**Product**
A CNC abrasive waterjet cutting machine for flat plate, sold to job shops that cut metal, stone, glass and composites. They need cold cutting without heat marks, and edges that need no second operation.

**What it must do**
- Cut standard sheets of 3000 x 1500 mm and stone slabs of 3000 x 1800 mm in one clamping.
- Take plates up to 150 mm thick, with the nozzle 2 to 4 mm above them.
- Carry 800 kg/m² on the bed.
- Set the cut edge up to 8° off upright in any direction, to cancel taper and make small bevels.
- Traverse at 18 m/min or more.
- Keep position within 0.2 mm per metre.

**Where it stands**
- In a bay of 4 x 5.5 m, moving parts included.
- Dry mass under 5 t, for the customer's crane.
- Wet floor, garnet dust, one or two shifts.
- Plates are loaded from the front. One person clears the way by hand, lifting no more than 10 kg at a time.

**What it connects to**
- A separate pump: 4140 bar, up to 3.8 L/min, through 3/8 in coned high-pressure tube.
- 400 V three-phase, 16 A; shop air at 5.5 bar.

**Safety**
- On an emergency stop, or loss of power or air, water and abrasive shut by themselves and the head stays up.

**Business**
- 60 machines a year.
- Middle of the market: cost matters, but not ahead of accuracy.
- The maker is a machine builder with its own welding, sheet-metal and machining shop.
- Sixty a year will not pay for permanent moulds or dies.
- Parts too large for the tumbler are deburred by hand, so that labour must stay small.

## Design

**A heavy plate that stays still**

A 3000 x 1800 mm slab at 800 kg/m² weighs 4.3 t. A table that carried it under a fixed head would sweep 6 m of floor, and the bay is 5.5 m long. So the plate lies still and the head moves. An arm from one side would leave the front and one flank open, but a beam held at one end sags sixteen times as much under a load at its tip as the same beam resting on both ends under a load at its middle. I choose a bridge on two rails.

The jet carries 414 N/mm² x 3.4 L/min, or 23 kW, and most of that arrives under the plate. A water tank takes it. 5600 litres over 2.32 x 3.53 m stand 0.68 m deep. I could hang the tank in the frame and save eight feet, but then 5.6 t of water would load the rails and its temperature would bend them. The tank therefore stands on its own feet inside the frame and touches it nowhere.

In the tank, 56 galvanised slats, 3 x 100 mm at 60 mm pitch, drop into four slotted carriers. Each can be turned or replaced singly. An inner carrier bears 0.6 m x 7.85 kN/m² = 4.7 kN/m over 1.04 m, so 0.64 kN·m. The 5 x 80 mm of web below the slots alone sees 119 N/mm², half the yield of S235. Loose 6 mm plates and liners cover the floor and the foot of the side and front walls, where the leaning jet lands.

**Straight rails from a welding shop**

Mineral-cast side walls 200 mm thick would damp well, but two of them weigh about 3.4 t. With some 2.2 t of tank they break the 5 t limit. I weld each side frame from box tube, with a 100 x 140 x 10 mm beam on top, a chord below, and 3 mm skins. The frame is stress-relieved, and only then are the rail seat and the post pads milled. Two cross members are bolted and dowelled between those pads, so milled faces set the gauge. The right rail and both racks lie against a milled rib. The left rail is set parallel to the right one.

The bridge is one grey iron casting, 2784 mm long and 240 mm high, with a 14 mm web and 18 mm flanges. A weldment with the same legs and ribs would need many seams and would pull out of line. Foam patterns are consumed with each pour, so sixty a year need no permanent pattern. With I about 83 x 10⁶ mm⁴, a 500 N carriage at mid-span gives 500 x 2584³ / (48 x 110,000 x 83 x 10⁶) = 0.02 mm. The casting is open at the back and would twist easily, hence the diagonal ribs.

**Moving three metres without whip**

A plain 32 mm shaft, 2340 mm between simple supports, whirls near 710 rpm. Across the bridge a 32 x 32 ball screw turns at 634 rpm for 20.3 m/min, so it works: the bearing pair at one end stiffens the screw by more than the thread's thinner root weakens it. A 10 mm lead would need 1800 rpm even at 18 m/min. Along the tank the same screw would be about 3.4 m long and whirl near 340 rpm, or 11 m/min, and the bearing pair would not lift that to 18. Racks have no such limit. One motor would drag the far side of a bridge with 2.53 m between its rails, so each side has its own 750 W servo, 16:1 gearbox and 24-tooth pinion: 2.4 x 16 x 0.9 / 0.024 = 1440 N a side. Each gearbox sits on a plate that a jack screw draws towards the rack, to set the mesh.

The head rises on a 16 x 5 screw. Its motor has a spring brake and hangs behind the column, with a belt over the top.

The drive cabinet could stand on the floor, but then twelve motor and encoder cables would flex in the long chain. I hang it on the right shoe, and the floor chain carries only the supplies, earth, data, and the stop and pump-enable lines. The price is a cabinet that sweeps the aisle.

**4140 bar on a head that leans**

Two small strain wave actuators tilt the head 9° each way. Their axes cross on the jet, 157 mm above the tip. Swivel joints would add moving seals at 4140 bar, so I use a loop of 1/4 in tube with a coil, which springs as the head leans. The 0.35 mm ruby passes 0.096 mm² x 910 m/s x about 0.65 = 3.4 L/min, within the pump's 3.8.

Springs shut the water valve and air opens it. Water pushes the 1.63 mm needle up with 860 N and the seals drag with about 200 N. The disc springs press with 1260 N when shut, which leaves 200 N. The 62 mm piston gives 1630 N at 5.5 bar. Garnet runs through a rubber sleeve that a sprung rod pinches, so no sliding face meets the grit.

**Sixty a year**

The sheets of tank, cabinet, guards and end caps are laser-cut and bent. The large carriage and wrist parts are milled from 6061 aluminium, because they are carried by the axes. The bodies of head and valve are turned and milled from 17-4PH. The slide's cover is cast in aluminium from foam, and the belt guard is printed. Guides, racks, screws, gearboxes, motors, chains, pleated covers, coned tube and all electrics but one small interface board are bought. The pleated covers hold by hook-and-loop tape, so that they can be pushed back for service; the right-hand pair is shown that way.

**Putting it together**

Side frames and cross members come first, then rails and racks. The tank, already lined, is lowered in from above and then filled with slats. The bridge goes onto its shoes and is dowelled on the right only. It is run from end to end before the left side is tightened, so that it finds its own place. Carriage, slide, wrist and head follow, then chains and cabinet, then the pressure line, cover and hopper. Bellows, splash guards and water hoses come last.

**Against the brief**

- Area: met, 3044 x 2004 mm between the end switches. At 8° the tip moves 22 mm sideways, so a 3000 mm sheet needs all of the 3044 mm. With 3004 mm, one direction of full lean would fall 20 mm short at each end.
- Thickness and stand-off: met for plates from 2 mm thick. Upright, the tip works from 4 to 182 mm above the slats; at 8° it rises by 1.5 mm, so sheet under 1.5 mm is out of reach there.
- Bed load: met by calculation. The carriers' webs see 119 N/mm². Their feet rest on pads beside the web and bend harder: 4.9 kN x 8.5 mm on a strip 40 x 5 mm would give about 250 N/mm², past yield. The pads are therefore as wide as the 60 mm beams under them, which brings it to about 170 N/mm². Slats and carriers run on over their supports, so an inner pad can take 1.1 x 1.1 times that load, or about 200 N/mm²: below yield, but to be tested.
- Edge angle: met, 9°, except on sheet under 1.5 mm.
- Traverse: met, 20.3 m/min.
- Accuracy: to be tested. The bridge's twist is not in my 0.02 mm. It swings the tip, which works some 0.5 m below the bridge's middle, and has to be worked out with the diagonal ribs before release.
- Bay: met without the fence, about 3.5 x 5.0 m over all travel, and 3.9 x 5.4 m with the swing of the cabinet door. The fence has only the last 0.1 m of width beyond that door; whether it fits must still be checked.
- Dry mass: 3.9 to 4.1 t by estimate; to be weighed. There is no lifting point for the whole machine, so it is craned in modules.
- Hand lifting: met by estimate. The splash guard is in two halves of just under 8 kg; one piece would be about 15 kg.
- Shutting on a stop or a failure: met by calculation for the water; the garnet gate's 40 N spring, and the tightness of both, are to be tested.
- Head stays up: met while the belt is whole, missed when it breaks. Even the whole 500 N carriage would load the brake with only 500 N x 5 mm / 2π = 0.4 N·m, a sixth of the motor's rated torque. The brake is on the motor, so a broken belt would let the slide drop onto the plate or its stops. A second spring brake must sit on the screw itself, with a sensor that sets it when the screw no longer turns with the motor. Its torque, and its place over the screw's pulley, where the slide's cables now pass, have to be worked out; how far the slide falls first is to be tested.
- Supplies: met, except that the wash gun needs a water tap: can the buyer lay water to the bay? The float pump runs on shop air, through a plug of its own; a 230 V pump would need a socket that the brief doesn't give. The pump's 3/8 in tube meets a coned coupling made for 4480 bar. 3.5 kW is about 5 A, and at 5.5 bar the water valve opens with some 460 N to spare.
- Life in spray and garnet: to be tested.
- Cost and hand deburring: not costed; prices and filing hours still have to be added up before release. The slats are too long to tumble, and plain strip would leave 9 m of edge on each to file by hand, or some 520 m a machine. They are cut from strip bought with rounded edges, which leaves only the ends, 22 m.

Two more weak spots are mine. The cabinet's 3 m path is marked on the floor and kept clear, but nothing guards it: missed. A fence, its gate wired into the stop circuit, must close off that side, and the reset button must move from the cabinet's door to outside the fence. The fence's line, its gate and the way of the supply lines past it have to be worked out. The crossing bores in the valve body go past yield at their rim: an elastic sum gives up to about 4 x 414 = 1660 N/mm², against some 1000 for 17-4PH aged to H1025. The body must therefore be autofrettaged, at a pressure still to be worked out together with the stress it leaves behind, and then needs a pressure-cycling test.

The model that follows has neither the second brake with its sensor nor the fence with its gate and reset button. Both of these, the valve body, and the open sums for the bridge's twist, the cost and the filing hours hold up its release.

design.py (build123d, millimetres) builds the pieces and their assembly, and ends with product, the parts list, where each made piece names the folder of its shop programs. Its other words: bodies: what moves as one, the first standing still; joins: how the copies of a body hold; joints: a tree, each at 0 in the pose drawn; loose: taken away before the rest moves; stops: copies that meet at the end of a range; couples: gears, screws, belts and cables; springs: their two ends; cables: drawn only; order: each copy with the way it comes from, and how far; show: about six seconds of the product at work; slings: cloth or cord fast to two bodies; bends: pressed aside as the other moves; carries: the load of its use; yearly: how many are made in a year; spec: the ratings, loads, sizes and flows of such a product; drives: what moves each axis; tools: tool points with their payload; unit: two parts of one bought reducer or screw; harnesses: wires and cables with their ends, holds and runs, cut to length; fills: oil, gas, sand, potting or vacuum in a vessel, not drawn. Part 1 of 9:

FILE: design.py
"""Abrasive waterjet cutting machine: fixed catcher tank, moving bridge, 3000 x 2000 x 178, with a tilting wrist.

x runs along the bridge (the machine's Y axis), y along the tank (its X axis), z up. The front posts' faces are y = 0.
"""
import math
from collections import namedtuple

from build123d import *


X, Y, Z = Vector(1, 0, 0), Vector(0, 1, 0), Vector(0, 0, 1)
SIDES = (1, -1)  # right, left
PITCH = {3: 0.5, 4: 0.7, 5: 0.8, 6: 1, 8: 1.25, 10: 1.5, 12: 1.75, 16: 2, 20: 2.5}
CLEAR = {3: 3.4, 4: 4.5, 5: 5.5, 6: 6.6, 8: 9, 10: 11, 12: 13.5}
COUNTERBORE = {4: 8, 5: 10, 6: 11, 8: 15}
CAP_HEAD = {3: 5.5, 4: 7, 5: 8.5, 6: 10, 8: 13, 10: 16, 12: 18}
PLAY = 0.05  # a side, round piston and gate, and inside bought guides, bearings and motors
FIT, LEAD_IN = 0.04, 1  # a spigot is so much under its seat, whose mouth has this chamfer
EDGE_BREAK = 0.3  # filed by hand on the cut edges of sheets, weldments and castings that are too large to tumble
DOWEL_SLOT = 2  # the second dowel of a pair stands in a slot that is so much longer, and points at the first

X_RANGE = (-1910, 1150)
Y_RANGE = (-540, 1480)
Z_RANGE = (-27, 157)
TILT = 9
VALVE_LIFT = 1
GATE_STROKE = 10

# ---- Frame: two welded side frames and two bolted cross members
FRAME_L, SIDE_X = 4370, 1282
POST_W, POST_D, POST_T, POST_Z = 100, 140, 10, 15
BEAM_TOP = 850
CHORD, CHORD_T, CHORD_Z = 100, 6, 245
UPRIGHT_YS = (850, 1725, 2605, 3480)
SKIN_T, SKIN_Z0, SKIN_Z1, SKIN_LAP, SKIN_GAP = 3, 243, 731, 30, 5
TOE_L, TOE_H, TOE_NOSE, TOE_TOP, TOE_SCREW = 120, 180, 45, 35, 80
TOE_BOSS_D, TOE_BOSS_H = 40, 20
PAD_W, PAD_T = 90, 15
PAD_EYE_X, PAD_EYE_YS, EYE_WAY = 1270, (200, FRAME_L - 200), 14  # M12 for eye bolts DIN 580, whose shanks go on into the beam
DATUM_H, TRACK_W, TRACK_END = 3, 10, 60  # a rib behind the rack, which runs on as a track for the bellows
PAD_TOP = BEAM_TOP + PAD_T
CROSS_W, CROSS_H, CROSS_T, CROSS_Z = 100, 380, 6, 410
FLANGE_T, FLANGE_H, FLANGE_BOLTS, CROSS_BOLT = 12, 520, (90, 470), 10
POST_PAD_W, POST_PAD_T, CROSS_DOWEL = 120, 10, 10  # pads and flanges are milled after welding, and set the rails' gauge
CROSS_L = 2 * (SIDE_X - POST_W / 2 - POST_PAD_T - FLANGE_T)
CAP_W, CAP_T, CAP_BEND, CAP_X, CAP_FACE = 222, 6, 8, 1287, -20
CAP_FOLDS = [(58, 1000), (16, 1000), (CAP_FACE, 952), (CAP_FACE, 703)]
TAB, TAB_T, TAB_SCREWS, TAB_Y = 70, 8, 40, 35
FOOT_D, FOOT_T, FOOT_H = 80, 12, 120
STATION_W, STATION_D, STATION_Z, STATION_PAD_T, STATION_SCREWS = 68, 52, 650, 8, [(-25, -25), (25, 25)]  # an emergency stop on the rear right post
STATION_GLAND = (STATION_W / 2 + 18, 0, 22)

# ---- Catcher tank, about its middle on the floor
TANK_W, TANK_L, TANK_FRONT = 2330, 3540, 130
TANK_Y = TANK_FRONT + TANK_L / 2
TANK_Z, FLOOR_T, WALL_T, RIM_Z, RIM_W, RIM_R = 155, 6, 5, 940, 50, 10
FLOOR_TOP = TANK_Z + FLOOR_T
CORNER_Z = RIM_Z - 25  # the sides are notched to here for the ends' rims, and a plate is welded into each notch
FORK_X, FORK_L, FORK_W, FORK_H, FORK_T = 418, 3520, 180, 100, 6
BEARER_W, BEARER_H, BEARER_T = 100, 60, 5
BEARER_L = 2 * FORK_X - FORK_W
STAND, STAND_T, STAND_TOP, STAND_FOOT, STAND_FOOT_T = 60, 4, 700, (110, 160), 6
STAND_L = TANK_W - 2 * WALL_T  # the stands' beams tie the long walls against the water
STAND_YS, STAND_LEG_XS = (-1560, -520, 520, 1560), (-1000, -FORK_X, FORK_X, 1000)
LEG, LEG_H, LEG_THREAD_L, TANK_FOOT_H, TANK_FOOT_HEX = 120, 60, 45, 125, (24, 13)
CORNER_LEG = ((TANK_W - LEG) / 2, (TANK_L - LEG) / 2)
INNER_LEG = (FORK_X + (FORK_W + LEG) / 2, STAND_YS[2] + (BEARER_W + LEG) / 2)  # between fork tube and bearer; with a full bed it takes 20 kN
LEG_SPOTS = [(s * x, TANK_Y + e * y) for s in SIDES for (x, y), e in ((CORNER_LEG, -1), (INNER_LEG, -1), (INNER_LEG, 1), (CORNER_LEG, 1))]
CARRIER_L, CARRIER_T, CARRIER_FOOT, CARRIER_TOP, CARRIER_BOLT = 3380, 5, 72, 835, 36
CARRIER_XS, CARRIER_PAD, CARRIER_PAD_W, CARRIER_PAD_T = (-900, -300, 300, 900), 50, STAND, 12  # narrower pads would bend the carriers' feet past yield
STAND_BEAM_Z = STAND_TOP - CARRIER_PAD_T - STAND / 2
SLAT_L, SLAT_T, SLAT_H, SLAT_TOP, SLAT_PITCH, SLAT_COUNT, SLAT_FIRST = 2210, 3, 100, 880, 60, 56, 245
SLAT_ROUND = 0.8  # the strip is bought with these edges
SLOT_PLAY = 0.2  # every other carrier is set forward by this much, so that the slots pinch each slat from both sides
SLAT_YS = [SLAT_FIRST - TANK_Y + k * SLAT_PITCH for k in range(SLAT_COUNT)]
WEAR_W, WEAR_L, WEAR_T, WEAR_H, WEAR_BEND = 2220, 950, 6, 60, 15
HOOK_HOLE, HOOK_HOLE_X = 30, 1078  # for lifting hooks, over the side liners
ARMOUR_T, BEAM_ARMOUR_W, ARMOUR_ROOM = 10, 120, 5  # plates that the jet wears away in place of the beams
# Leaning 9 degrees from the top of Z, the jet lands 170 beyond the travel, and meets the side walls 125 and the front wall 345 over the floor
LINER_T, LINER_BEND, GAP_PLATE_W = STAND_FOOT_T, 9, 200
SIDE_LINER, FRONT_LINER, SIDE_LINER_L, SIDE_LINERS = (100, 170), (124, 370), 840, 4  # foot and height
SIDE_LINER_YS = [WALL_T + ARMOUR_ROOM / 2 - TANK_L / 2 + (k + 0.5) * SIDE_LINER_L for k in range(SIDE_LINERS)]
BAY_YS = [(a + b) / 2 for a, b in zip(STAND_YS, STAND_YS[1:])]
PIPE_D, PIPE_PITCH, PIPE_CORE, PIPE_THREAD_L, PIPE_BORE, SOCKET_D, SOCKET_L = 33.25, 2.309, 30.75, 20, 26, 45, 35  # G1
OVERFLOW, DRAIN = (-900, 720), (1085, 200)  # x, z in the rear wall
WORK_W, WORK_L, WORK_T, WORK_AT, WORK_TURN = 1400, 1700, 25, (-256, 1618), -6
PUMP_AT = (392, 3525)
GUN_AT, GUN_WAY, GUN_R, GUN_TAIL = (1290, 23, 986), Vector(0.4, 0.65, 0.64).normalized(), 15, 145
GUN_COLLAR = X.cross(GUN_WAY).normalized() * (CAP_BEND + CAP_T + GUN_R)
GUN_HOSE_D, GUN_HOSE_BORE, FILL_HOSE_D, DRAIN_HOSE_D, HOSE_STOP_AT, HOSE_STOP_D = 11, 7, 20, 32, Vector(1201, -75, 532), 50
DRAIN_VALVE_L, HOSE_TAIL_D, HOSE_TAIL_L, BARBS, BARB_H = 85, 25, 40, 5, 0.8
FERRULE_L, HOSE_CLIP_W, HOSE_CLIP_T, HOSE_SQUEEZE = 20, 12, 0.8, 0.6  # ferrules, clip and stop ball close so far under their hose's size
EARTH_BAR, EARTH_BAR_AT, EARTH_HOLE = (190, 30, 22), (1060, 604), (75, -15, 0)

# ---- Splash guards, from a line over the middle of the tank's front rim; they hang on the rim, and lift off for loading
GUARD_Y, GUARD_Z, GUARD_LIFT = 155, 953, 150
GUARD_L, GUARD_T, GUARD_BEND, GUARD_GAP = 998, 2, 2, 2
GUARD_CREASE, GUARD_LOW, GUARD_LOW_ANGLE, GUARD_HIGH, GUARD_HIGH_ANGLE = (-180, 118), 150, 35, 226, 67
SKIRT_T, SKIRT_FROM, SKIRT_TO, SKIRT_RIVET = 3, 125, 212, 137
STRIP_W, STRIP_T = 20, 2  # clamps the skirt
RIVET_GRIP = GUARD_T + SKIRT_T + STRIP_T
RIVET_XS = (-450, -225, 0, 225, 450)
BRACKET_T, BRACKET_X, BRACKET_SCREWS, BRACKET_THREAD_L = 15, 330, (45, 100), 11
BRACKET_WINDOW = [(-168, 84, 6), (-56, 5, 8), (-56, -52, 8), (-96, -48, 8)]
HOOK_T, HOOK_L, HOOK_TOP, HOOK_RELIEF, HOOK_PLAY = 12, 28, 4, 14, 0.3  # behind the rim's inner edge
WASHER_T = 1.6

# ---- Linear guides: rail width, height, hole pitch, hole, counterbore, its depth; block width, length, top, holes across, along, thread
RAIL = {25: (23, 22, 60, 7, 11, 9), 15: (15, 15, 60, 4.5, 7.5, 5)}
GUIDE_BLOCK = {"flange 25": (70, 84, 36, 57, 45, 8), "square 25": (48, 84, 40, 35, 35, 6), "square 15": (34, 61, 28, 26, 26, 4)}
STOP_W, STOP_L, STOP_H, STOP_SCREWS = 50, 30, 52, 32
BUFFER_D, BUFFER_PITCH, BUFFER_BODY, BUFFER_L, BUFFER_STROKE, BUFFER_Z = 14, 1.5, 65, 20, 14, 42  # a pair takes 60 J, and the coasting bridge brings 40

# ---- Central oiling and end switches
OIL_WAY, OIL_FITTING, OIL_PORT, OIL_PORT_OFF = 4, 16, 3.5, 7  # drilled galleries; the inlet in a guide block's top, and how far it is off the middle
MANIFOLD_W, MANIFOLD_H, MANIFOLD_END, MANIFOLD_SCREW = 30, 20, 23, (8, 9)  # its screws, from the end and from the middle
SENSOR_D, SENSOR_L, SENSOR_GAP = 12, 60, 2  # sensor M12
CAM_L, CAM_W, CAM_T, CAM_SCREWS, CAM_SINK, CAM_EDGE, CAM_LEAD = 60, 43, 4, 36, 9, 9, 8  # a switch opens CAM_LEAD before the buffer is met; from full speed the axes brake in 7
CAM_PAD_H, CAM_PAD_RIM = 10, 4  # milled pads on the bridge's top keep the Y switch 16 from the casting

# ---- X axis: one rail and one rack on each side frame
BRIDGE_Y = 2470  # the bridge's front face; pieces on the bridge are measured from it
X_RAIL_X, X_RAIL_L, X_RAIL_Y = 1265, 3500, 2300
X_BLOCK_YS = (55, 375)
MODULE, PINION_TEETH, RACK, RACK_TEETH, RACK_SCREW_PITCH = 2, 24, 24, 560, 125
PINION_R = MODULE * PINION_TEETH / 2
RACK_X = SIDE_X + PAD_W / 2 - MODULE  # pitch line
RACK_L = RACK_TEETH * math.pi * MODULE
RACK_HOLE = 14  # from the pitch line
PINION_X, PINION_Y = RACK_X + PINION_R, 300
RACK_Y = BRIDGE_Y + PINION_Y - 85 * math.pi * MODULE  # its middle is a gap, and so is the pinion's place
SHOE_Z, SHOE_T, SHOE_X0, SHOE_X1, SHOE_Y0, SHOE_Y1 = PAD_TOP + GUIDE_BLOCK["flange 25"][2], 19, 1180, 1398, -15, 430
SHOE_TOP = SHOE_Z + SHOE_T
OUTRIGGER_X, OUTRIGGER_CHAMFER = 1545, 35
OUTRIGGER_IN, OUTRIGGER_Y = 1495, 630  # at the end of travel, shoe and chain box stay an arm's room from the rear end cap (ISO 13854)
APRON_X, APRON_T, APRON_Z, APRON_SCREW_YS, APRON_SINK = 1386, 15, 745, (30, 150, 400), 70
X_SENSOR, X_CAM_X, OIL_BRUSH, X_PORT_PITCH, SHOE_EARTH = (1218, 300), 1244, (RACK_X, 368), 30, (1465, 385)
RISER_WAY, RISER_SCREWS, MOTOR_WAY, MOTOR_WAY_D = (36, 54), 92, (1465, 285), 40  # for cables through the right shoe
RISER_SLOT = 26  # through it the cables are laid in from the side, with their plugs
CHAIN_REST_T, CHAIN_REST_H, CHAIN_REST_LIP, CHAIN_REST_SCREWS, CHAIN_REST_DROP = 3, 45, 25, 40, 26
SOLE_BOLTS = [(x, y) for x in (1245, 1340) for y in (105, 195)]
SOLE_DOWEL_D, SOLE_DOWEL_L, SOLE_DOWEL_Z, SOLE_DOWELS = 10, 40, SHOE_Z + 2, [(1292, 120), (1292, 215)]  # on the right only: the left shoe finds its place on its rail, and is then bolted
SOLE_KEY_WAY = 16  # over the front blocks' screws
X_RATIO, GEARBOX_W, GEARBOX_L, GEARBOX_SPIGOT, GEARBOX_CIRCLE, GEARBOX_SHAFT = 16, 90, 115, 80, 100, 22  # planetary square 90
GEARBOX_SHAFT_L, BACKLASH = 57, 0.02  # the mesh is set to this by the jack screw
MESH_T, MESH_HALF, MESH_NOSE, MESH_TAIL, MESH_TRAVEL = 12, 48, -67, (-13, 74), 2  # the gearbox's plate slides toward the rack; from the pinion's axis
MESH_SCREWS, MESH_PIN, MESH_PIN_D, JACK_L = [(-55, -35), (-55, 35), (0, 61), (35, 61)], -51, 8, 12
SERVO_W, SERVO_SPIGOT, SERVO_CIRCLE, SERVO_SHAFT, SERVO_SHAFT_L, SERVO_FLANGE = 80, 70, 90, 19, 40, 10  # servo 80
SERVO_L, BRAKE_SERVO_L, SERVO_SEAMS = 145, 180, (50, 72)  # the seams of the end shield, from the back
KEY, PINION_HUB, PINION_SCREW_Z = 6, 40, 32  # keyed shaft 22
SUN_D, INPUT_HUB, INPUT_Z, INPUT_CLAMP = 12, 44, 72, (5, 15, 6, 95)
BELLOWS_FRAME, BELLOWS_CLOTH = 3, 1.5
X_BELLOWS = [(-106, 738), (-106, 948), (106, 948), (106, 738)]
X_BELLOWS_X, X_FOLD, X_FOLDS_FRONT, X_FOLDS_REAR, BUNCH_FRONT, BUNCH_REAR = 1284, 30, 84, 80, 535, 290  # at full travel they open to three quarters of their cloth
RUNNER_FOLDS, RUNNER_T, RUNNER_GAP, RUNNER_ZS = (22, 34), 1, 1, (770, 810)  # the folds, from either end, whose stiffeners glide on the frame

# ---- Bridge casting, open to the rear
BRIDGE_X, BRIDGE_D, BRIDGE_Z0, BRIDGE_Z1 = 1392, 165, 1285, 1525
LEG_IN, HAUNCH_X, HAUNCH_SLOPE = 1192, 925, 0.27
WEB_T, RIB_T, DIAGONAL_T, SOLE_T, SOLE_D, FLARE_Z = 14, 18, 24, 25, 245, 1170
POCKET_TIP, POCKET_NOSE, POCKET_BLEND, RIB_ROUND, CAST_ROUND = 700, 400, 8, 4, 2
NAME_PAD, NAME_PAD_Z, NAME_PAD_T, NAME_PAD_RIM = (400, 100), 1400, 3, 8  # a bordered field, cast on the web
EYE_X, EYE_Y, EYE_BOSS, EYE_BOSS_H, CLIPS, CLIP_FIRST, CLIP_PITCH, CLIP_Y = 900, 50, 44, 12, 8, 1200, 360, 80  # for eye bolts and cable clips
SEAT_T = 5  # machined pads on the front face
Y_AXIS_Z, Y_RAIL_GAP, Y_RAIL_L = 1430, 130, 2230
Y_RAIL_ZS = (Y_AXIS_Z - Y_RAIL_GAP / 2, Y_AXIS_Z + Y_RAIL_GAP / 2)
Y_SCREW_D, Y_LEAD, Y_SCREW_HALF, Y_JOURNAL = 32, 32, 1170, 25
BK_W, BK_H, BK_AXIS, BK_L, BF_L, BK_ACROSS, BK_ALONG = 106, 80, 48, 42, 30, 85, 22  # BK 25, BF 25
Y_SCREW_Y = -SEAT_T - BK_AXIS
BALL_NUT = {32: (50, 80, 80, 14, 62, 65, 8), 16: (28, 40, 48, 10, 40, 38, 5)}  # body, its length, flange, thickness, flats, circle, screw
NUT_PORT_TURN, NUT_PORT_L = 22.5, 6  # a nut takes its lubricant in the flange, midway between two screws
Y_RATIO, REDUCER_D, REDUCER_L, REDUCER_FLANGE, REDUCER_SHAFT, REDUCER_SHAFT_L = 4, 60, 77, 30, 16, 35  # under the bellows; the load is twice the rotor's inertia
REDUCER_HUB, REDUCER_CARRIER, REDUCER_CLAMP = (-2, 36), (50, 42, 24), (5, 15, 6, 10)  # the hub's ends; the carrier's size, start and length
COUPLING_D, COUPLING_L, COUPLING_X, COUPLING_HUB = 55, 70, Y_SCREW_HALF + 68, 26  # jaw hub 24
COUPLING_CLAMPS = [(6, 18, 7, z) for z in (12, COUPLING_L - 12)]
END_T, END_BEND, END_Y0, END_Y1, END_TOP, END_LIP, END_SCREWS = 8, 10, -130, 35, 1564, 26, [(20, 1357), (20, 1487)]
FLAP_T, FLAP_TOP, FLAP_Z, FLAP_YS, FLAP_FLARE, FLAP_SCREWS = 3, 1325, 980, (-105, 30), 130, [(y, 1310) for y in (-85, 12)]
FLAP_SPACER = (9, 6.4, 2.5)  # outside, bore, length: the screws tighten on it, and squeeze the rubber by a sixth
TRAY_T, TRAY_BEND, TRAY_Y, TRAY_Z, TRAY_LIP, TRAY_SCREW_Z = 2, 3, -130, 1307, 1335, 1294
TRAY_HOLE_X, TRAY_SLOT_XS, TRAY_SLOT = 250, (750, 1250, 1320), 2  # two round holes place the tray; the outer screws stand in slots that are so much longer
TRAY_SCREW_XS = sorted(s * x for s in SIDES for x in (TRAY_HOLE_X, *TRAY_SLOT_XS))
Y_BELLOWS = [(-125, 1312), (-125, 1556), (2, 1556)]
Y_FOLD, Y_FOLDS = 30, 58  # at full travel they open to 70% of their cloth
LUBE_AT, LUBE_SCREWS = (1170, 1385), 110

# ---- Inside the ball screws' supports, by the journal's size
SCREW_END = {25: (65, 20, 20, 30), 12: (36, 12, 10, 19)}  # screw end 25 and 12: the journal's length, of which threaded; the drive end and its length
BEARING = {25: (52, 15, 8, 11), 12: (28, 8, 4.5, 10)}  # 7205 or 6205, and 7001: outside, width, balls' size and number
SPACER = {25: (32, 9), 12: (16, 5.5)}  # outside, length
SHAFT_SEAL = {25: (42, 5, 38), 12: (22, 3, 19)}  # outside, width, and the bore behind it
LOCK_NUT = {25: (36, 15, 1.5), 12: (19, 8, 1)}  # across flats, length, pitch
RACE_DEPTH, LID_GAP, BK_LID, BK_LID_SCREWS, FK_LID_THREAD = 0.2, 1, 62, 50, 30  # the race's depth is a share of the ball; the lock nut clears the lid by the gap
BF_SHOULDER, CIRCLIP_GROOVE, CIRCLIP_T = 7, 23.9, 1.2  # the floating bearing lies so far inside its support; circlip DIN 471 25

# ---- Energy chains: height, width, link
Y_CHAIN, X_CHAIN = (48, 70, 56), (60, 96, 70)
Y_CHAIN_Y, Y_CHAIN_BEND, Y_CHAIN_FIXED, Y_CHAIN_MOVING, RISER_CHAIN_X = 125, -1055, -250, -115, 1425
X_CHAIN_X, X_CHAIN_BEND, X_CHAIN_FIXED, X_CHAIN_MOVING = 1490, 3845, 2190, 612
CHAIN_FOOT, CHAIN_SCREWS = 4, 30
BOX_T, BOX_X0, BOX_Z, BOX_SHELF, BOX_LIP, BOX_SCREW_YS = 4, 1396, 738, 110, 40, (90, 400, 580)
BOX_FRONT, BOX_START = -10, 55
CLINCH_HOLE = 8.7  # for a self-clinching nut M6
GLANDS = {"Axes gland": ((435, 825), 63, 33), "Supply gland": ((515, 785), 32, 21)}  # from the chain box into the cabinet: y and z, thread, bore
GLAND_WAYS = (84, 48)  # the glands pass through the chain box, and seal on the cabinet's own wall
ANCHOR_T, ANCHOR_W, ANCHOR_Y0, ANCHOR_Y1, ANCHOR_BOLT = 6, 96, -100, 45, (32, -85)
CHORD_EARTH_Y = -65  # under the chord

# ---- Plugs on the floor, where the lines end
PLUG_X, PUMP_PLUG_AT = 1850, (460, 4100)
# Name: y, diameter
PLUGS = {"Gun plug": (1935, 20), "Mains plug": (2075, 60), "Air cock": (2130, 28), "Data plug": (2165, 15), "Stop plug": (2190, 15)}
PUMP_PLUG_D = 20

# ---- Carriage and Z slide, measured from the jet's x and the bridge's face
HEAD_X = -470
SADDLE_W, SADDLE_Y, SADDLE_Z0, SADDLE_Z1, Y_BLOCK_X = 200, -135, 1338, 1552, 56
SADDLE_RIB, SADDLE_RIB_Y, SADDLE_LIP_Z, SADDLE_GRIP, SCREW_WAY_D = (1391, 1471), -12, 1528, 52, 40  # the upper blocks lie against the rib
Y_MANIFOLD_Y, Y_GALLERY_Y, Y_NUT_GALLERY_X = -75, -84, 28
Y_SENSOR_Y, SENSOR_ARM_W, SENSOR_ARM_T, SENSOR_ARM_SCREW_YS, STAY_Y, STAY_H = 30, 30, 4, (-45, -22), 75, 133
SADDLE_BACK = -SEAT_T - GUIDE_BLOCK["square 25"][2]
COLUMN_W, COLUMN_T, COLUMN_Z0, COLUMN_Z1 = 128, 20, 1295, 1852
COLUMN_FACE = SADDLE_Y - COLUMN_T
COLUMN_SCREWS = [(x, z) for x in (-22, 22) for z in (1365, 1465, 1535)]
COLUMN_DOWEL_D, COLUMN_DOWEL_L, COLUMN_DOWEL_ZS, COLUMN_SHOULDER = 10, 30, (1365, 1505), 2.5  # the right rail lies against the shoulder
Z_RAIL_X, Z_RAIL_L, Z_RAIL_Z, Z_BLOCK_ZS = 45, 460, 1530, (1365, 1560)
SLIDE_W, SLIDE_T, SLIDE_Z0, SLIDE_Z1 = 134, 20, 1130, 1615
SLIDE_BACK = COLUMN_FACE - GUIDE_BLOCK["square 15"][2]
SLIDE_FACE = SLIDE_BACK - SLIDE_T
Z_SCREW_D, Z_LEAD, Z_SCREW_Y, Z_SCREW_Z0, Z_JOURNAL = 16, 5, -180, 1570, 12
NUT_BLOCK_W, NUT_BLOCK_H, NUT_BLOCK_GRIP, NUT_BLOCK_Y1, NUT_BLOCK_SCREWS = 72, 40, 35, -158, [(x, -193) for x in (-26, 26)]
Z_STOP_D, Z_STOP_L, Z_STOP_SINK, Z_STOP_XS = 16, 20, 7, (18, 33.5)  # the nut block meets two pegs below and two above
SCREW_GROOVE = (20, 7, Z_SCREW_Z0 - Z_RANGE[1] - 12)  # width, depth, lower end
Z_SENSOR_Z, Z_SWITCH_LEAD = 1370, 3  # the switch rides in the slide, midway between the blocks, and opens so far before the stops
DOG_HEX, DOG_HEAD, DOG_NUT = 16, 6.4, 5  # it sees the heads of two locked M10 screws in the column
WAY_GUARD_T, WAY_GAP, WAY_SCREW_ZS = 2, 1, (1350, 1530, 1690)  # strips on the column's sides close the room of rails and screw
WIPER_T, WIPER_LIP, WIPER_PRESS, WIPER_SCREW_XS = 3, 6, 0.3, (-32, 32)  # and a wiper on the slide's back closes it below
Z_MANIFOLD_X, Z_GALLERY_D, Z_GALLERY_Y = -49, 3, -194
DECK_W, DECK_T, DECK_Y0, DECK_Y1, DECK_SCREW_XS = 96, 20, -212, 165, (-36, 0, 36)
DECK_TOP = COLUMN_Z1 + DECK_T
DECK_EARTH = (-36, 6)
FK_BODY, FK_FLANGE, FK_T, FK_L, FK_CIRCLE = 36, 44, 15, 27, 44  # FK 12
Z_MOTOR_Y, TAKE_UP, NUT_POCKET = -45, 4, (10.2, 12, 6)  # the motor slides in its seat to tighten the belt
PULLEY_TEETH, BELT_PITCH, BELT_W, PULLEY_Z, PULLEY_HUB, PULLEY_SCREW_Z = 28, 5, 9, DECK_TOP + 1, 32, 16.5  # 5M
BELT_GUARD_R, BELT_GUARD_H, BELT_GUARD_T, BELT_GUARD_SCREWS = 27, 24, 2.5, [(40, -168), (-40, -95)]
PULLEY_D = PULLEY_TEETH * BELT_PITCH / math.pi - 1.14
COVER_W, COVER_T, COVER_R, COVER_FRONT, COVER_BACK, COVER_Z0 = 148, 6, 12, -350, -166, 1215
COVER_CHIN, COVER_BROW, COVER_CROWN, COVER_TAIL = (-248, 1287), (1890, -318, 1952), (-190, 2008), (-35, 2046, 1795, 1752)
COVER_SCREW_ZS, COVER_PAD, HANGER_BOSS, CHIN_R, CHIN_MOUTH = (1260, 1480, 1525), 20, 10, 30, (130, 1256)

# ---- Wrist: two tilt axes that cross on the jet's axis
JET_Y, TIP_Z, WRIST_Z = -310, SLAT_TOP + WORK_T + 3, 1065
WRIST_T, WRIST_HEEL, WRIST_SCREW_ZS = 15, 1145, (1158, 1178, 1198)
ACTUATOR_W, ACTUATOR_HOLES, ACTUATOR_SPIGOT, A_LENGTH, B_LENGTH = 76, 62, 56, 150, 80
OUTPUT_D, OUTPUT_CIRCLE, OUTPUT_L, OUTPUT_RECESS = 50, 40, 22, 2
YOKE_T, YOKE_X, YOKE_Y, YOKE_H, YOKE_NOSE = 14, 62, -248, 76, 30
CLAMP_X0, CLAMP_X1, CLAMP_Y0, CLAMP_Y1, CLAMP_Z0, CLAMP_Z1 = -64, 34, -360, -268, 1015, 1105  # the valve body stands on it, which sets the tip's height
CLAMP_EDGE, CLAMP_GAP, CLAMP_GRIP, CLAMP_FIXING_GRIP = 8, 1, 14, 12
SPANNER_X, SPANNER_Y, SPANNER_Z = -40, JET_Y + 28, 1043  # a bay, open to the front, for the spanners on gland nut and head body
CLAMP_SCREWS = [(x, z) for x in (-15, 15) for z in (WRIST_Z, 1089)]

# ---- Cutting head and on/off valve, measured up from the nozzle's tip
NOZZLE_D, NOZZLE_L, NOZZLE_BORE, ORIFICE = 7.62, 76.2, 1.02, 0.35
CONE, RELIEF = math.tan(math.radians(30)), 3  # sealing cones are 60 degrees; the groove at the end of a thread of pitch 1.5
HEAD_D, HEAD_BORE, HEAD_Z0, HEAD_Z1, HEAD_FLATS, HEAD_FLATS_Z, NOSE_D, NOSE_Z = 36, 7.64, 58, 118, 32, 102, 14, 44
COLLET_Z, COLLET_SMALL, COLLET_LARGE, COLLET_SLIT, COLLET_NUT, COLLET_NUT_Z0, COLLET_NUT_Z1 = 36, 8.4, 11, 1, 22, 34, 54  # 18 degrees a side, which frees itself
COLLET_CONE_Z, COLLET_NUT_BORE = 40, 8.5
CHAMBER_D, CHAMBER_L, CHAMBER_BORE, INLET_THREAD, INLET_THREAD_L, INLET_FACE, INLET_SPOT, INLET_HEX, INLET_L = 12, 16, 4.5, 14, 7, 16, 17, 18, 34
CHAMBER_FLOOR = 3.5  # of its two sockets, from its axis
CHAMBER_SOCKET, CHAMBER_Z = 7.7, NOZZLE_L + CHAMBER_FLOOR
MOUNT_Z, MOUNT_D, MOUNT_T, MOUNT_STEM, MOUNT_BORE, MOUNT_CONE, JEWEL_D, JEWEL_T = 92, 12, 3, 8.5, 1.2, 4, 3, 1.2
JEWEL_RING_D, JEWEL_PRESS = 6, 0.08
STEM_D, STEM_BORE, STEM_FOOT, STEM_SHOULDER, STEM_TOP, STEM_THREAD_L = 14, 4.8, 20, 104, 209, 14
STEM_FLATS, STEM_FLAT_ZS = 12, (162, 176)
GLAND_THREAD, GLAND_THREAD_Z, GLAND_HEX, GLAND_HEX_Z, GLAND_TOP = 24, 100, 30, 120, 130
SHIELD_D, SHIELD_Z0, SHIELD_WAIST, SHIELD_Z1, SHIELD_FINGERS, SHIELD_SLOT_W, SHIELD_SLOT_Z = 54, 4, 30, 68, 10, 5, 16
SHIELD_LIP_D, SHIELD_LIP_Z, SHIELD_GRIP = 33, 65, 0.6
VALVE_W, VALVE_Z0, VALVE_SHOULDER, VALVE_Z1, VALVE_BORE, NECK_D, PORT_Z, WEEP_D = 36, 197, 231, 244, 4, 22, 220, 1.5
SEAT_D, SEAT_H, SEAT_BORE, SEAT_MOUTH, NEEDLE_BORE, NEEDLE_TIP, NEEDLE_HEAD, NEEDLE_GRIP, NEEDLE_PLAY, NEEDLE_PRESS = 8, 5, 0.8, 1.5, 1.65, 0.6, 2, 5, 0.02, 0.02
NEEDLE_D = NEEDLE_BORE - NEEDLE_PLAY
SEAL_D, SEAL_BORE, SEAL_Z, SEAL_H, SEAL_STEP, SEAL_CORD, BEARING_FLANGE, BEARING_LAND, BEARING_RELIEF = 7, 1.55, 226, 5, (5, 2.4), 1.2, (16, 3), 6, 2
SEAL_LEAD, SEAL_LEAD_ANGLE = 0.7, 20  # the cone over which the O-ring goes onto the step (ISO 3601-2)
AIR_D, AIR_BORE, AIR_BOSS, AIR_BASE, AIR_FLOOR, AIR_THREAD, AIR_PORT_Y, LID_H = 74, 62, 32, 251, 257, 68, 25, 12
ROD_D, ROD_Z, ROD_RING_Z, ROD_CORD, ROD_GROOVE, ROD_FLANGE = 8, 249, 252.5, 1.5, 10.5, (30, 2)
PISTON_Z, PISTON_H, PISTON_CORD = 258, 8, 3
DISC_SPRING, DISCS, STACK_H = (28, 14.2, 1.5), 10, 19.5  # DIN 2093 A 28; the stack is 21.5 free, and is matched for its force at this height
STACK_Z = PISTON_Z + PISTON_H + ROD_FLANGE[1]
LID_Z = STACK_Z + STACK_H
AIR_SEAT, AIR_TOP = VALVE_Z1 + BEARING_FLANGE[1], LID_Z + LID_H

# ---- Pressure line: coned and threaded joints for 4480 bar, with left-hand collars and anti-vibration glands
PressureJoint = namedtuple("PressureJoint", "d bore tip pitch thread_l collar collar_l gland gland_pitch gland_l hexagon port seat")
HP = PressureJoint(6.35, 2.1, 3.2, 0.907, 14, 9.5, 9.5, 14.29, 1.411, 8.5, 16, 11, 4.8)  # 1/4 in tube, collar 1/4-28, gland 9/16-18
RISER = PressureJoint(9.53, 3.2, 5.6, 1.058, 19, 12.7, 13.5, 19.05, 1.588, 13.5, 21, 16, 7)  # 3/8 in tube, collar 3/8-24, gland 3/4-16
HP_DEPTH, RISER_DEPTH = [joint.port + (joint.seat - joint.tip) / 2 / CONE for joint in (HP, RISER)]  # of the tube's tip in its port
HP_HEX_ZS, HP_COLLET_ZS = (3, 11), (13, 24)  # the gland's hexagon and its collet nut, from the port's mouth
ELBOW_AT, ELBOW_X0, ELBOW_X1, ELBOW_H, ELBOW_FRONT, ELBOW_SCREW_X = (42, -240, 1394), 14, 64, 56, 15, 22
RISER_TOP = 2320
RISER_Z, UNION_Z, UNION_L, UNION_HEX = ELBOW_AT[2] + ELBOW_H / 2 - RISER_DEPTH, RISER_TOP - RISER_DEPTH, 44, 27
RISER_CLAMP, RISER_CLAMP_GAP, RISER_CLAMP_SCREWS, RISER_CLAMP_ZS = (28, 34, 30), 0.6, 20, (1765, 1945)  # DIN 3015, under the cover; they take the whip's pull
MAST_T, MAST_YS, MAST_ZS, MAST_FOOT, MAST_SCREW_ZS = 20, (-260, -216), (1455, 1545, 1600, 1962), 22, (1470, 1525)
PORT_ABS = TIP_Z + PORT_Z
HP_BEND, COIL_X, COIL_W, COIL_PITCH, COIL_BENDS, COIL_RISE = 32, -72, 74, 18, 7, 12  # beside the valve the loop winds down to its port in a coil
COIL = [(COIL_X - COIL_W * (k % 4 in (1, 2)), JET_Y + COIL_W * (k % 4 < 2), PORT_ABS + (COIL_BENDS - 1 - k) * COIL_PITCH / 4) for k in range(COIL_BENDS)]
LOOP = [(ELBOW_X1 - HP_DEPTH, *ELBOW_AT[1:]), (365, *ELBOW_AT[1:]), (335, -345, 1150), (200, -398, PORT_ABS), (COIL_X, -398, PORT_ABS + COIL_RISE),
        *COIL, (HP_DEPTH - VALVE_W / 2, JET_Y, PORT_ABS)]
SHEATH_D = 24

# ---- Abrasive hopper on the slide
HOPPER_X, HOPPER_Y, HOPPER_D, SIGHT_D, SIGHT_T, SIGHT_PITCH = 163, -290, 80, 75, 5, 1.5  # the sight tube screws into head and funnel by hand
METER_D, METER_Z0, COLLAR_Z, SIGHT_Z0, SIGHT_Z1, HOPPER_TOP, SPIGOT = 70, 1341, 1421, 1441, 1635, 1713, 12
THROAT, GATE_Z, GATE_D, GATE_THREAD, GATE_SEAT, GATE_PORT = 6, 1368, 10, 16, 32, (14, 0, 12)
GATE_BORE, GATE_BODY, GATE_PAD, GATE_PAD_T = 20, 26, 13, 4
PINCH_D, PINCH_TOP, PINCH_ANVIL, PINCH_SHUT = 9, 1381.5, 4.8, 2.5  # the garnet runs in a rubber sleeve, which the rod pinches to this gap
PINCH_COLLAR, PINCH_SEAT = (14, 2.5), (14.5, 2)  # a collar at each of its ends is clamped in a recess: across, thick
THROAT_NUT_H, THROAT_NUT_NOSE, THROAT_NUT_CONE = 14.5, 4.5, 8
FUNNEL_Z = PINCH_TOP + THROAT_NUT_H  # where the funnel ends on the throat nut
SPOUT_D, SPOUT_Z, SPOUT_BORE, SPOUT_THREAD, DISC_T, DISC_Z, DISC_BORE = 34, 1312, 5.5, 20, 1.5, 1353, 4.8  # the disc passes 0.35 kg of garnet a minute
FEED_PORT, FEED_PITCH, FEED_PORT_L, HOPPER_BORE, VENT_D, VENT_Z, VENT_TURNS = 13.16, 1.337, 24, 48, 14, 1680, (0, -60, -120, 180)  # G1/4
HOPPER_ROOF = HOPPER_TOP - FEED_PORT_L
GAUGE_DIAL, GAUGE_TICKS = (-18, -44, 32), 13
DROP_D, DROP_BORE, DROP_L, DROP_THREAD_L, VENT_FILTER_T, VENT_FILTER_GRIP = 16, 8, 106, 12, 10, 1
HOPPER_FLAT, HANGER_T, HANGER_BEND, HANGER_ZS, HANGER_EDGE = 36, 6, 12, (1660, 1698), 14
HANGER_Y = HOPPER_Y + HOPPER_FLAT + 28
HOSE_D, HOSE_BORE, HOSE_BEND, NIPPLE_D, NIPPLE_ROOT, NIPPLE_L = 12, 8, 36, 9, 8.3, 14
NIPPLE_GROOVES = ((3, 6), (7, 10))  # from the tip; the ribs between them bite into the hose

# ---- Drive cabinet, which rides on the bridge
CAB_D, CAB_W, CAB_H, CAB_T, CAB_RIM, CAB_Y, CAB_Z = 250, 600, 650, 2, 25, 630, 785
CAB_SLIT = 0.5  # beside the bend of top and floor
CAB_BAR_W, CAB_BAR_T, CAB_BAR_L, CAB_BAR_YS = 40, 10, 540, (370, 610)
CAB_BOLTS = [(y, SHOE_Z + SHOE_T / 2) for y in CAB_BAR_YS]
CAB_LOW_BOLTS = [(y, 835) for y in CAB_BAR_YS]
DOOR_D, DOOR_HINGE_ZS, LEAF_SCREWS, DOOR_OPEN, GASKET_W, GASKET_IN, GASKET_SQUEEZE = 20, (-220, 220), 24, 180, 14, 10, 3
STOP_BUTTON, RESET_BUTTON, LOCK, LOCK_REACH, LOCK_RAMP, LOCK_SQUARE, LOCK_TURN = (185, 240), (245, 240), (-258, 0), 34, 8, 8, 90
FAN_SPOTS, FAN_W, FAN_HOLE, FAN_SCREWS = [(60, -220), (60, 220)], 120, 92, 105  # the fan blows filtered air in below, and keeps the cabinet under pressure
EARTH_STUD, DOOR_STUD = (165, -240), (250, 190)  # x, z in the hinges' wall; y, z in the door
PANEL_W, PANEL_H, PANEL_T, PANEL_X, PANEL_WAYS = 544, 594, 3, 22, (60, 32)
DUCT_W, DUCT_H, DUCT_WALL, DUCT_SLOT, DUCT_PITCH, DUCT_GAP, DUCT_WAY = 25, 60, 1.5, 6, 20, 14, 32
DUCT_Y, DUCT_Z = (PANEL_W - DUCT_W - 1) / 2, (PANEL_H - DUCT_W - 1) / 2
DUCTS = ("Right duct", "Left duct", "Top duct", "Bottom duct")
DRIVE_W, DRIVE_H, DRIVE_D, DRIVE_TOP, DRIVE_EAR, DRIVE_YS = 50, 150, 160, 240, 16, [-60 + 55 * k for k in range(6)]
CONTROLLER_W, CONTROLLER_H, CONTROLLER_Y = 120, 65, -170
STRAP_W, STRAP_T, STRAP_FOOT, TIE_SLOT, TIE_SLOT_PITCH = 20, 3, 25, (4, 8), 12
STRAPS = {"Cable rail": (60, (-132, 195), 0), "Supply rail": (26, (-220, -32), -62)}  # under the drives, and over the terminals: height, its ends' y, z
DIN_L, DIN_Z = 470, -170
# Name: y, width, height, depth
DIN_UNITS = {"Field terminals": (-185, 39, 55, 45), "Terminal strip": (-125, 54, 55, 45), "Main switch": (-62, 60, 80, 75), "Breaker": (0, 54, 85, 70), "Contactor": (55, 45, 80, 95),
             "Power supply": (118, 60, 120, 120), "Safety relay": (168, 23, 100, 115), "Wrist supply": (210, 44, 120, 120)}
DIN_SHOULDER, TERMINAL_X = 0.7, 23  # the share of a unit's depth that its terminal screws lie at; the wires' way in, from the panel
# Name: pitch, ways on top, ways below
TERMINALS = {"Field terminals": (5, 7, 7), "Terminal strip": (5, 10, 10), "Main switch": (14, 4, 4), "Breaker": (18, 3, 3), "Contactor": (6, 7, 7), "Power supply": (7, 3, 7), "Wrist supply": (7, 0, 6)}
# The room that a plug takes in its socket: along its row, across it, deep; an RJ45 jack has its mouth only
SOCKET_ROOMS = {"pluggable 7.62 6": (44, 16, 8.5), "pluggable 7.62 4": (29, 16, 8.5), "pluggable 5.08 4": (21.5, 16, 8.5), "pluggable 5.08 3": (16.5, 16, 8.5),
                "pluggable 3.81 16": (62.5, 12, 6.5), "pluggable 3.81 4": (17, 12, 6.5), "pluggable 3.81 3": (13, 12, 6.5), "pluggable 3.81 2": (9.5, 12, 6.5),
                "D-sub 9": (17.5, 9, 6.5), "RJ45": (12, 8.5, 2), "IDC 10": (18, 7, 7)}
TOP_PLUG_X = 110
# Name: plug, the mouth's place in the unit, the way out, the row
DRIVE_SOCKETS = {"drive": ("pluggable 7.62 6", (73, 0, -DRIVE_H / 2), -Z, X), "feedback": ("D-sub 9", (140, 0, -DRIVE_H / 2), -Z, Y),
                 "mains": ("pluggable 7.62 4", (TOP_PLUG_X, 9, DRIVE_H / 2), Z, Y), "logic": ("pluggable 3.81 4", (TOP_PLUG_X, -15, DRIVE_H / 2), Z, Y),
                 "in": ("RJ45", (DRIVE_D, 0, -55), X, Y), "out": ("RJ45", (DRIVE_D, 0, -30), X, Y)}
SOCKETS = {"Servo drive": DRIVE_SOCKETS,
           "Wrist drive": {**DRIVE_SOCKETS, "drive": ("pluggable 5.08 4", *DRIVE_SOCKETS["drive"][1:]), "mains": ("pluggable 5.08 3", *DRIVE_SOCKETS["mains"][1:])},
           "Controller": {"supply": ("pluggable 3.81 2", (TOP_PLUG_X, 40, CONTROLLER_H / 2), Z, Y), "data": ("RJ45", (45, 45, -CONTROLLER_H / 2), -Z, Y),
                          "board": ("IDC 10", (65, 0, -CONTROLLER_H / 2), -Z, Y), "out": ("RJ45", (DRIVE_D, 45, -15), X, Y)},
           "Safety relay": {"contacts": ("pluggable 3.81 16", (40, 0, -DIN_UNITS["Safety relay"][2] / 2), -Z, X)}}
BOARD_W, BOARD_H, BOARD_T, BOARD_R, BOARD_AT, BOARD_HOLES, BOARD_LIFT = 110, 80, 1.6, 3, (-170, 112), (100, 70), 10

# ---- Filter-regulator and air valves, outside on the cabinet's rear wall
ISLAND_X, ISLAND_PLATE, ISLAND_STUDS = 125, (140, 70, 3), [(-60, -22), (60, -22)]
ISLAND_W, ISLAND_D, ISLAND_H, REGULATOR_X, REGULATOR_Y = 90, 44, 50, -25, 24
# Name: the mouth's place, the way out, its size
VALVE_PORTS = {"inlet": ((-ISLAND_W / 2, REGULATOR_Y, 0), -X, 8), "water air": ((8, 14, ISLAND_H / 2), Z, 4), "gate air": ((32, 14, ISLAND_H / 2), Z, 4)}
ISLAND_SOCKET = (20, 33, ISLAND_H / 2 + 6)

# ---- Cable ties
TIE_L, TIE_W, TIE_H, TIE_BASE = 24, 16, 10, 4
GUARD_TIE_Y, WRIST_WAY, WRIST_WAY_D, COVER_TIE_Z = -40, (-235, 1152), 32, 1262
AXES, RISE = ("XR", "XL", "Y", "Z", "A", "B"), 50  # an axis's cables leave the cable rail so far before its drive

# Name: the piece that its mount is screwed to, the screw's place in that piece, the face's normal, the cable's way
TIES = {"anchor": ("Chain anchor", (0, ANCHOR_BOLT[1], ANCHOR_T), Z, Y), "shelf": ("Chain box", (X_CHAIN_X - 8, X_CHAIN_MOVING - 42, BOX_Z + BOX_T), Z, Y), "panel": ("Mounting panel", (PANEL_T, -100, 78), X, Z),
        **{f"{axis} rail": ("Cable rail", (STRAPS["Cable rail"][0], y - RISE, 0), X, Y) for axis, y in zip(AXES, DRIVE_YS)},
        **{f"shoe {n + 1}": ("Right shoe", (x, y, SHOE_T), Z, along) for n, (x, y, along) in enumerate(((1425, 385, Y - X), (1325, 415, X), (1208, 390, X + Y)))},
        "top": ("Bridge", (Y_CHAIN_FIXED, Y_CHAIN_Y, BRIDGE_Z1), Z, X), "back": ("Bridge", (LUBE_AT[0] + 30, BRIDGE_D, BRIDGE_Z1 - RIB_T / 2), Y, X),
        **{f"clip {n + 1}": ("Bridge", (CLIP_FIRST - n * CLIP_PITCH, CLIP_Y, BRIDGE_Z1), Z, X) for n in range(CLIPS)},
        "end": ("Bridge", (-BRIDGE_X, CLIP_Y, 1420), -X, Z), "left leg": ("Bridge", (-BRIDGE_X, CLIP_Y + 20, 1250), -X, Z), "right leg": ("Bridge", (LEG_IN + RIB_T / 2, BRIDGE_D, 1195), Y, Z),
        "deck": ("Deck", (-50, Y_CHAIN_Y, DECK_T), Z, X), "neck": ("Deck", (8, 45, DECK_T), Z, Y),
        "saddle 1": ("Saddle", (32, -28, SADDLE_Z1), Z, X + Y), "saddle 2": ("Saddle", (70, -28, SADDLE_Z1), Z, X - Y),
        **{f"slide {n + 1}": ("Z slide", (-20, SLIDE_FACE, z), -Y, Z) for n, z in enumerate((1500, 1340, 1240))}, "slide 4": ("Z slide", (22, SLIDE_FACE, 1157), -Y, X)}


# ======== Features ========

def block(x0, x1, y0, y1, z0, z1, mode=Mode.ADD):
    with Locations(((x0 + x1) / 2, (y0 + y1) / 2, (z0 + z1) / 2)):
        Box(abs(x1 - x0), abs(y1 - y0), abs(z1 - z0), mode=mode)


def pocket(*limits):
    block(*limits, mode=Mode.SUBTRACT)


def boss(d, length, spots, along, mode=Mode.ADD):
    with Locations(*[Plane(spot, z_dir=along) for spot in spots]):
        Cylinder(d / 2, length, align=(Align.CENTER, Align.CENTER, Align.MIN), mode=mode)


def drill(d, depth, spots, along):
    boss(d, depth, spots, along, Mode.SUBTRACT)


def tap(m, depth, spots, along):
    """A blind thread, with its core hole three pitches deeper."""
    drill(m, depth, spots, along)
    drill(round(m - PITCH[m], 1), depth + 3 * PITCH[m], spots, along)


def long_hole(d, depth, spots, along, stretch):
    """A slot with round ends, whose centres lie the vector stretch apart."""
    with BuildSketch(*[Plane(spot, stretch, along) for spot in spots]) as slots:
        SlotCenterToCenter(stretch.length, d)
    extrude(slots.sketch, depth, dir=along, mode=Mode.SUBTRACT)


def counterbore(m, depth, sink, spots, along):
    drill(CLEAR[m], depth, spots, along)
    drill(COUNTERBORE[m], sink, spots, along)


def outline(points):
    """A polygon of (u, v) or (u, v, corner radius)."""
    area = sum(a[0] * b[1] - b[0] * a[1] for a, b in zip(points, [*points[1:], points[0]]))
    with BuildSketch() as sketch:
        Polygon(*[p[:2] for p in (points if area > 0 else points[::-1])], align=None)
        for radius in sorted({p[2] for p in points if len(p) > 2 and p[2]}):
            corners = [Vector(p[:2]) for p in points if len(p) > 2 and p[2] == radius]
            fillet([v for v in sketch.vertices() if any((Vector(v) - c).length < 1e-4 for c in corners)], radius)
    return sketch.sketch


def prism(section, along, start, end, mode=Mode.ADD):
    """Extrudes a sketch or a polygon: (y, z) along X, (x, z) along Y, (x, y) along Z."""
    plane = Plane.YZ if along == X else Plane.XZ if along == Y else Plane.XY
    section = outline(section) if isinstance(section, list) else section
    extrude(Pos(along * start) * (plane * section), end - start, dir=along, mode=mode)


def turned(profile, spot=(0, 0, 0), along=Z, mode=Mode.ADD):
    """Revolves (radius, height) about the line through spot."""
    revolve(Plane(spot, z_dir=along) * (Plane.XZ * outline(profile)), Axis(spot, along), mode=mode)


def seat(d, depth, spot, along):
    """A bore for a spigot, with its lead-in."""
    turned([(0, 0), (d / 2 + LEAD_IN, 0), (d / 2, LEAD_IN), (d / 2, depth), (0, depth)], spot, along, Mode.SUBTRACT)


def groove(d0, d1, z0, z1):
    """Round the z axis, between two diameters."""
    turned([(d0 / 2, z0), (d1 / 2, z0), (d1 / 2, z1), (d0 / 2, z1)], mode=Mode.SUBTRACT)


def rectangle(w, h, radius=0, u=0, v=0):
    return [(u + a * w / 2, v + b * h / 2, radius) for a, b in ((-1, -1), (1, -1), (1, 1), (-1, 1))]


def hexagon(across):
    return [(across / math.sqrt(3) * math.cos(k * math.pi / 3), across / math.sqrt(3) * math.sin(k * math.pi / 3)) for k in range(6)]


def hex_head(across, z0, z1):
    """With its corners turned off at 30 degrees."""
    r, drop = 0.6 * across, 0.1 * across * CONE
    with BuildPart(mode=Mode.PRIVATE) as head:
        prism(hexagon(across), Z, z0, z1)
        turned([(0, z0), (across / 2, z0), (r, z0 + drop), (r, z1 - drop), (across / 2, z1), (0, z1)], mode=Mode.INTERSECT)
    add(head.part)


def box_tube(w, h, wall, along, start, end):
    prism(rectangle(w, h, 1.5 * wall), along, start, end)
    prism(rectangle(w - 2 * wall, h - 2 * wall, 0.5 * wall), along, start, end, Mode.SUBTRACT)


def beside(line, by):
    """The polyline moved to its left."""
    lefts = [Z.cross(Vector(b) - Vector(a)).normalized() for a, b in zip(line, line[1:])]
    mitres = [(a + b) / (1 + a.dot(b)) for a, b in zip([lefts[0], *lefts], [*lefts, lefts[-1]])]
    return [(p[0] + m.X * by, p[1] + m.Y * by) for p, m in zip(line, mitres)]


def folded(line, t, radius):
    """The section of a bent sheet that lies to the left of the polyline."""
    turns = [0, *[(Vector(b) - Vector(a)).cross(Vector(c) - Vector(b)).Z for a, b, c in zip(line, line[1:], line[2:])], 0]
    near = [(*p, turn and radius + t * (turn > 0)) for p, turn in zip(line, turns)]
    far = [(*p, turn and radius + t * (turn < 0)) for p, turn in zip(beside(line, t), turns)]
    return near + far[::-1]


def sharp_edges(part):
    """The outside edges at which the skin turns by over 30 degrees."""
    normals = {}
    for face in part.faces():
        for edge in face.edges():
            normals.setdefault(edge, []).append(face.normal_at(edge @ 0.5))
    return [edge for edge, (a, *others) in normals.items() for b in others if a.get_angle(b) > 30 and not part.part.is_inside(edge @ 0.5 + (a - b) / 10)]


def break_edges(part, over, size=EDGE_BREAK):
    """Chamfers the cut edges that are over so long, mostly the wall's thickness; size 0 gives the blank, as it is cut."""
    if size:
        chamfer([edge for edge in sharp_edges(part) if edge.length > over + size], size)


def pipe(path, d, bore=0):
    for size, mode in ((d, Mode.ADD), (bore, Mode.SUBTRACT))[:2 if bore else 1]:
        with BuildSketch(Plane(path @ 0, z_dir=path % 0)) as section:
            Circle(size / 2)
        sweep(section.sketch, path, mode=mode)


def route(points, radius):
    with BuildLine() as line:
        FilletPolyline(*points, radius=radius)
    return line.wire()


def curve(*points, ways):
    """A spline that begins and ends along these two ways."""
    Spline(*points, tangents=[Vector(way).normalized() for way in ways], tangent_scalars=(1, 1))


def square(side):
    return [(a * side / 2, b * side / 2) for a in SIDES for b in SIDES]


def four_on(circle):
    return square(circle / math.sqrt(2))


def spaced(length, pitch):
    count = int((length - pitch / 2) // pitch) + 1
    return [(k - (count - 1) / 2) * pitch for k in range(count)]


def tie_holes(piece, normal):
    """The mouths of the M5 threads for tie mounts on that side of a piece."""
    return [spot for host, spot, side, _ in TIES.values() if host == piece and side == normal]


def handed(side):
    if side < 0:
        mirror(about=Plane.YZ, mode=Mode.REPLACE)


# ======== Frame ========

FLANGE_HOLES = [(a * FLANGE_BOLTS[0] / 2, b * FLANGE_BOLTS[1] / 2) for a in SIDES for b in SIDES]
FLANGE_DOWELS = [(0, b * FLANGE_BOLTS[1] / 2) for b in SIDES]
X_RAIL_HOLES = [X_RAIL_Y + y for y in spaced(X_RAIL_L, RAIL[25][2])]
RACK_HOLES = spaced(RACK_L, RACK_SCREW_PITCH)
X_STOP_YS = (BRIDGE_Y + SHOE_Y0 + X_RANGE[0] - BUFFER_L, BRIDGE_Y + SHOE_Y1 + X_RANGE[1] + BUFFER_L)
X_STOP_HOLES = [(X_RAIL_X + a * STOP_SCREWS / 2, y + out * STOP_L / 2) for y, out in zip(X_STOP_YS, (-1, 1)) for a in SIDES]
TAB_HOLES = [(SIDE_X + a * TAB_SCREWS / 2, y) for y in (TAB_Y, FRAME_L - TAB_Y) for a in SIDES]
PAD_HOLES = {6: [(X_RAIL_X, y) for y in X_RAIL_HOLES] + [(RACK_X - RACK_HOLE, RACK_Y + y) for y in RACK_HOLES], 8: X_STOP_HOLES + TAB_HOLES, 12: [(PAD_EYE_X, y) for y in PAD_EYE_YS]}
EYE_WAYS = (EYE_WAY, POST_T, [(PAD_EYE_X - SIDE_X, y - FRAME_L / 2, POST_D / 2) for y in PAD_EYE_YS], -Z)
RAIL_EDGE, RACK_BACK = X_RAIL_X + RAIL[25][0] / 2, RACK_X + MODULE - RACK
DATUM_RIB = [(x - SIDE_X, *rest) for x, *rest in [(RACK_BACK, TRACK_END), (RACK_BACK, FRAME_L - TRACK_END), (RACK_BACK - TRACK_W, FRAME_L - TRACK_END), (RACK_BACK - TRACK_W, X_RAIL_Y + X_RAIL_L / 2, 10),
                                                  (RAIL_EDGE, X_RAIL_Y + X_RAIL_L / 2), (RAIL_EDGE, X_RAIL_Y - X_RAIL_L / 2), (RACK_BACK - TRACK_W, X_RAIL_Y - X_RAIL_L / 2, 10), (RACK_BACK - TRACK_W, TRACK_END)]]
RIBS = {1: DATUM_RIB, -1: rectangle(TRACK_W, FRAME_L - 2 * TRACK_END, 0, RACK_BACK - TRACK_W / 2 - SIDE_X, FRAME_L / 2)}
X_CAM_YS = [BRIDGE_Y + X_SENSOR[1] + end + out * (CAM_L / 2 - CAM_LEAD) for end, out in zip(X_RANGE, (-1, 1))]
X_CAM_HOLES = [(X_CAM_X, y + a * CAM_SCREWS / 2) for y in X_CAM_YS for a in SIDES]
PAD_THREADS = {1: {**PAD_HOLES, 4: X_CAM_HOLES}, -1: PAD_HOLES}
POST_HOLES, POST_DOWELS = [[(-POST_W / 2, y, CROSS_Z + z) for y, z in spots] for spots in (FLANGE_HOLES, FLANGE_DOWELS)]
POST_VENT = (8, POST_T, [(POST_W / 2, 32, 490)], -X)
CROSS_VENT = (CROSS_L / 2 - 190, -25, CROSS_H / 2)
CROSS_EARTH = (CROSS_L / 2 - 25, -25, CROSS_H / 2)  # M6 for the tank's earth bond
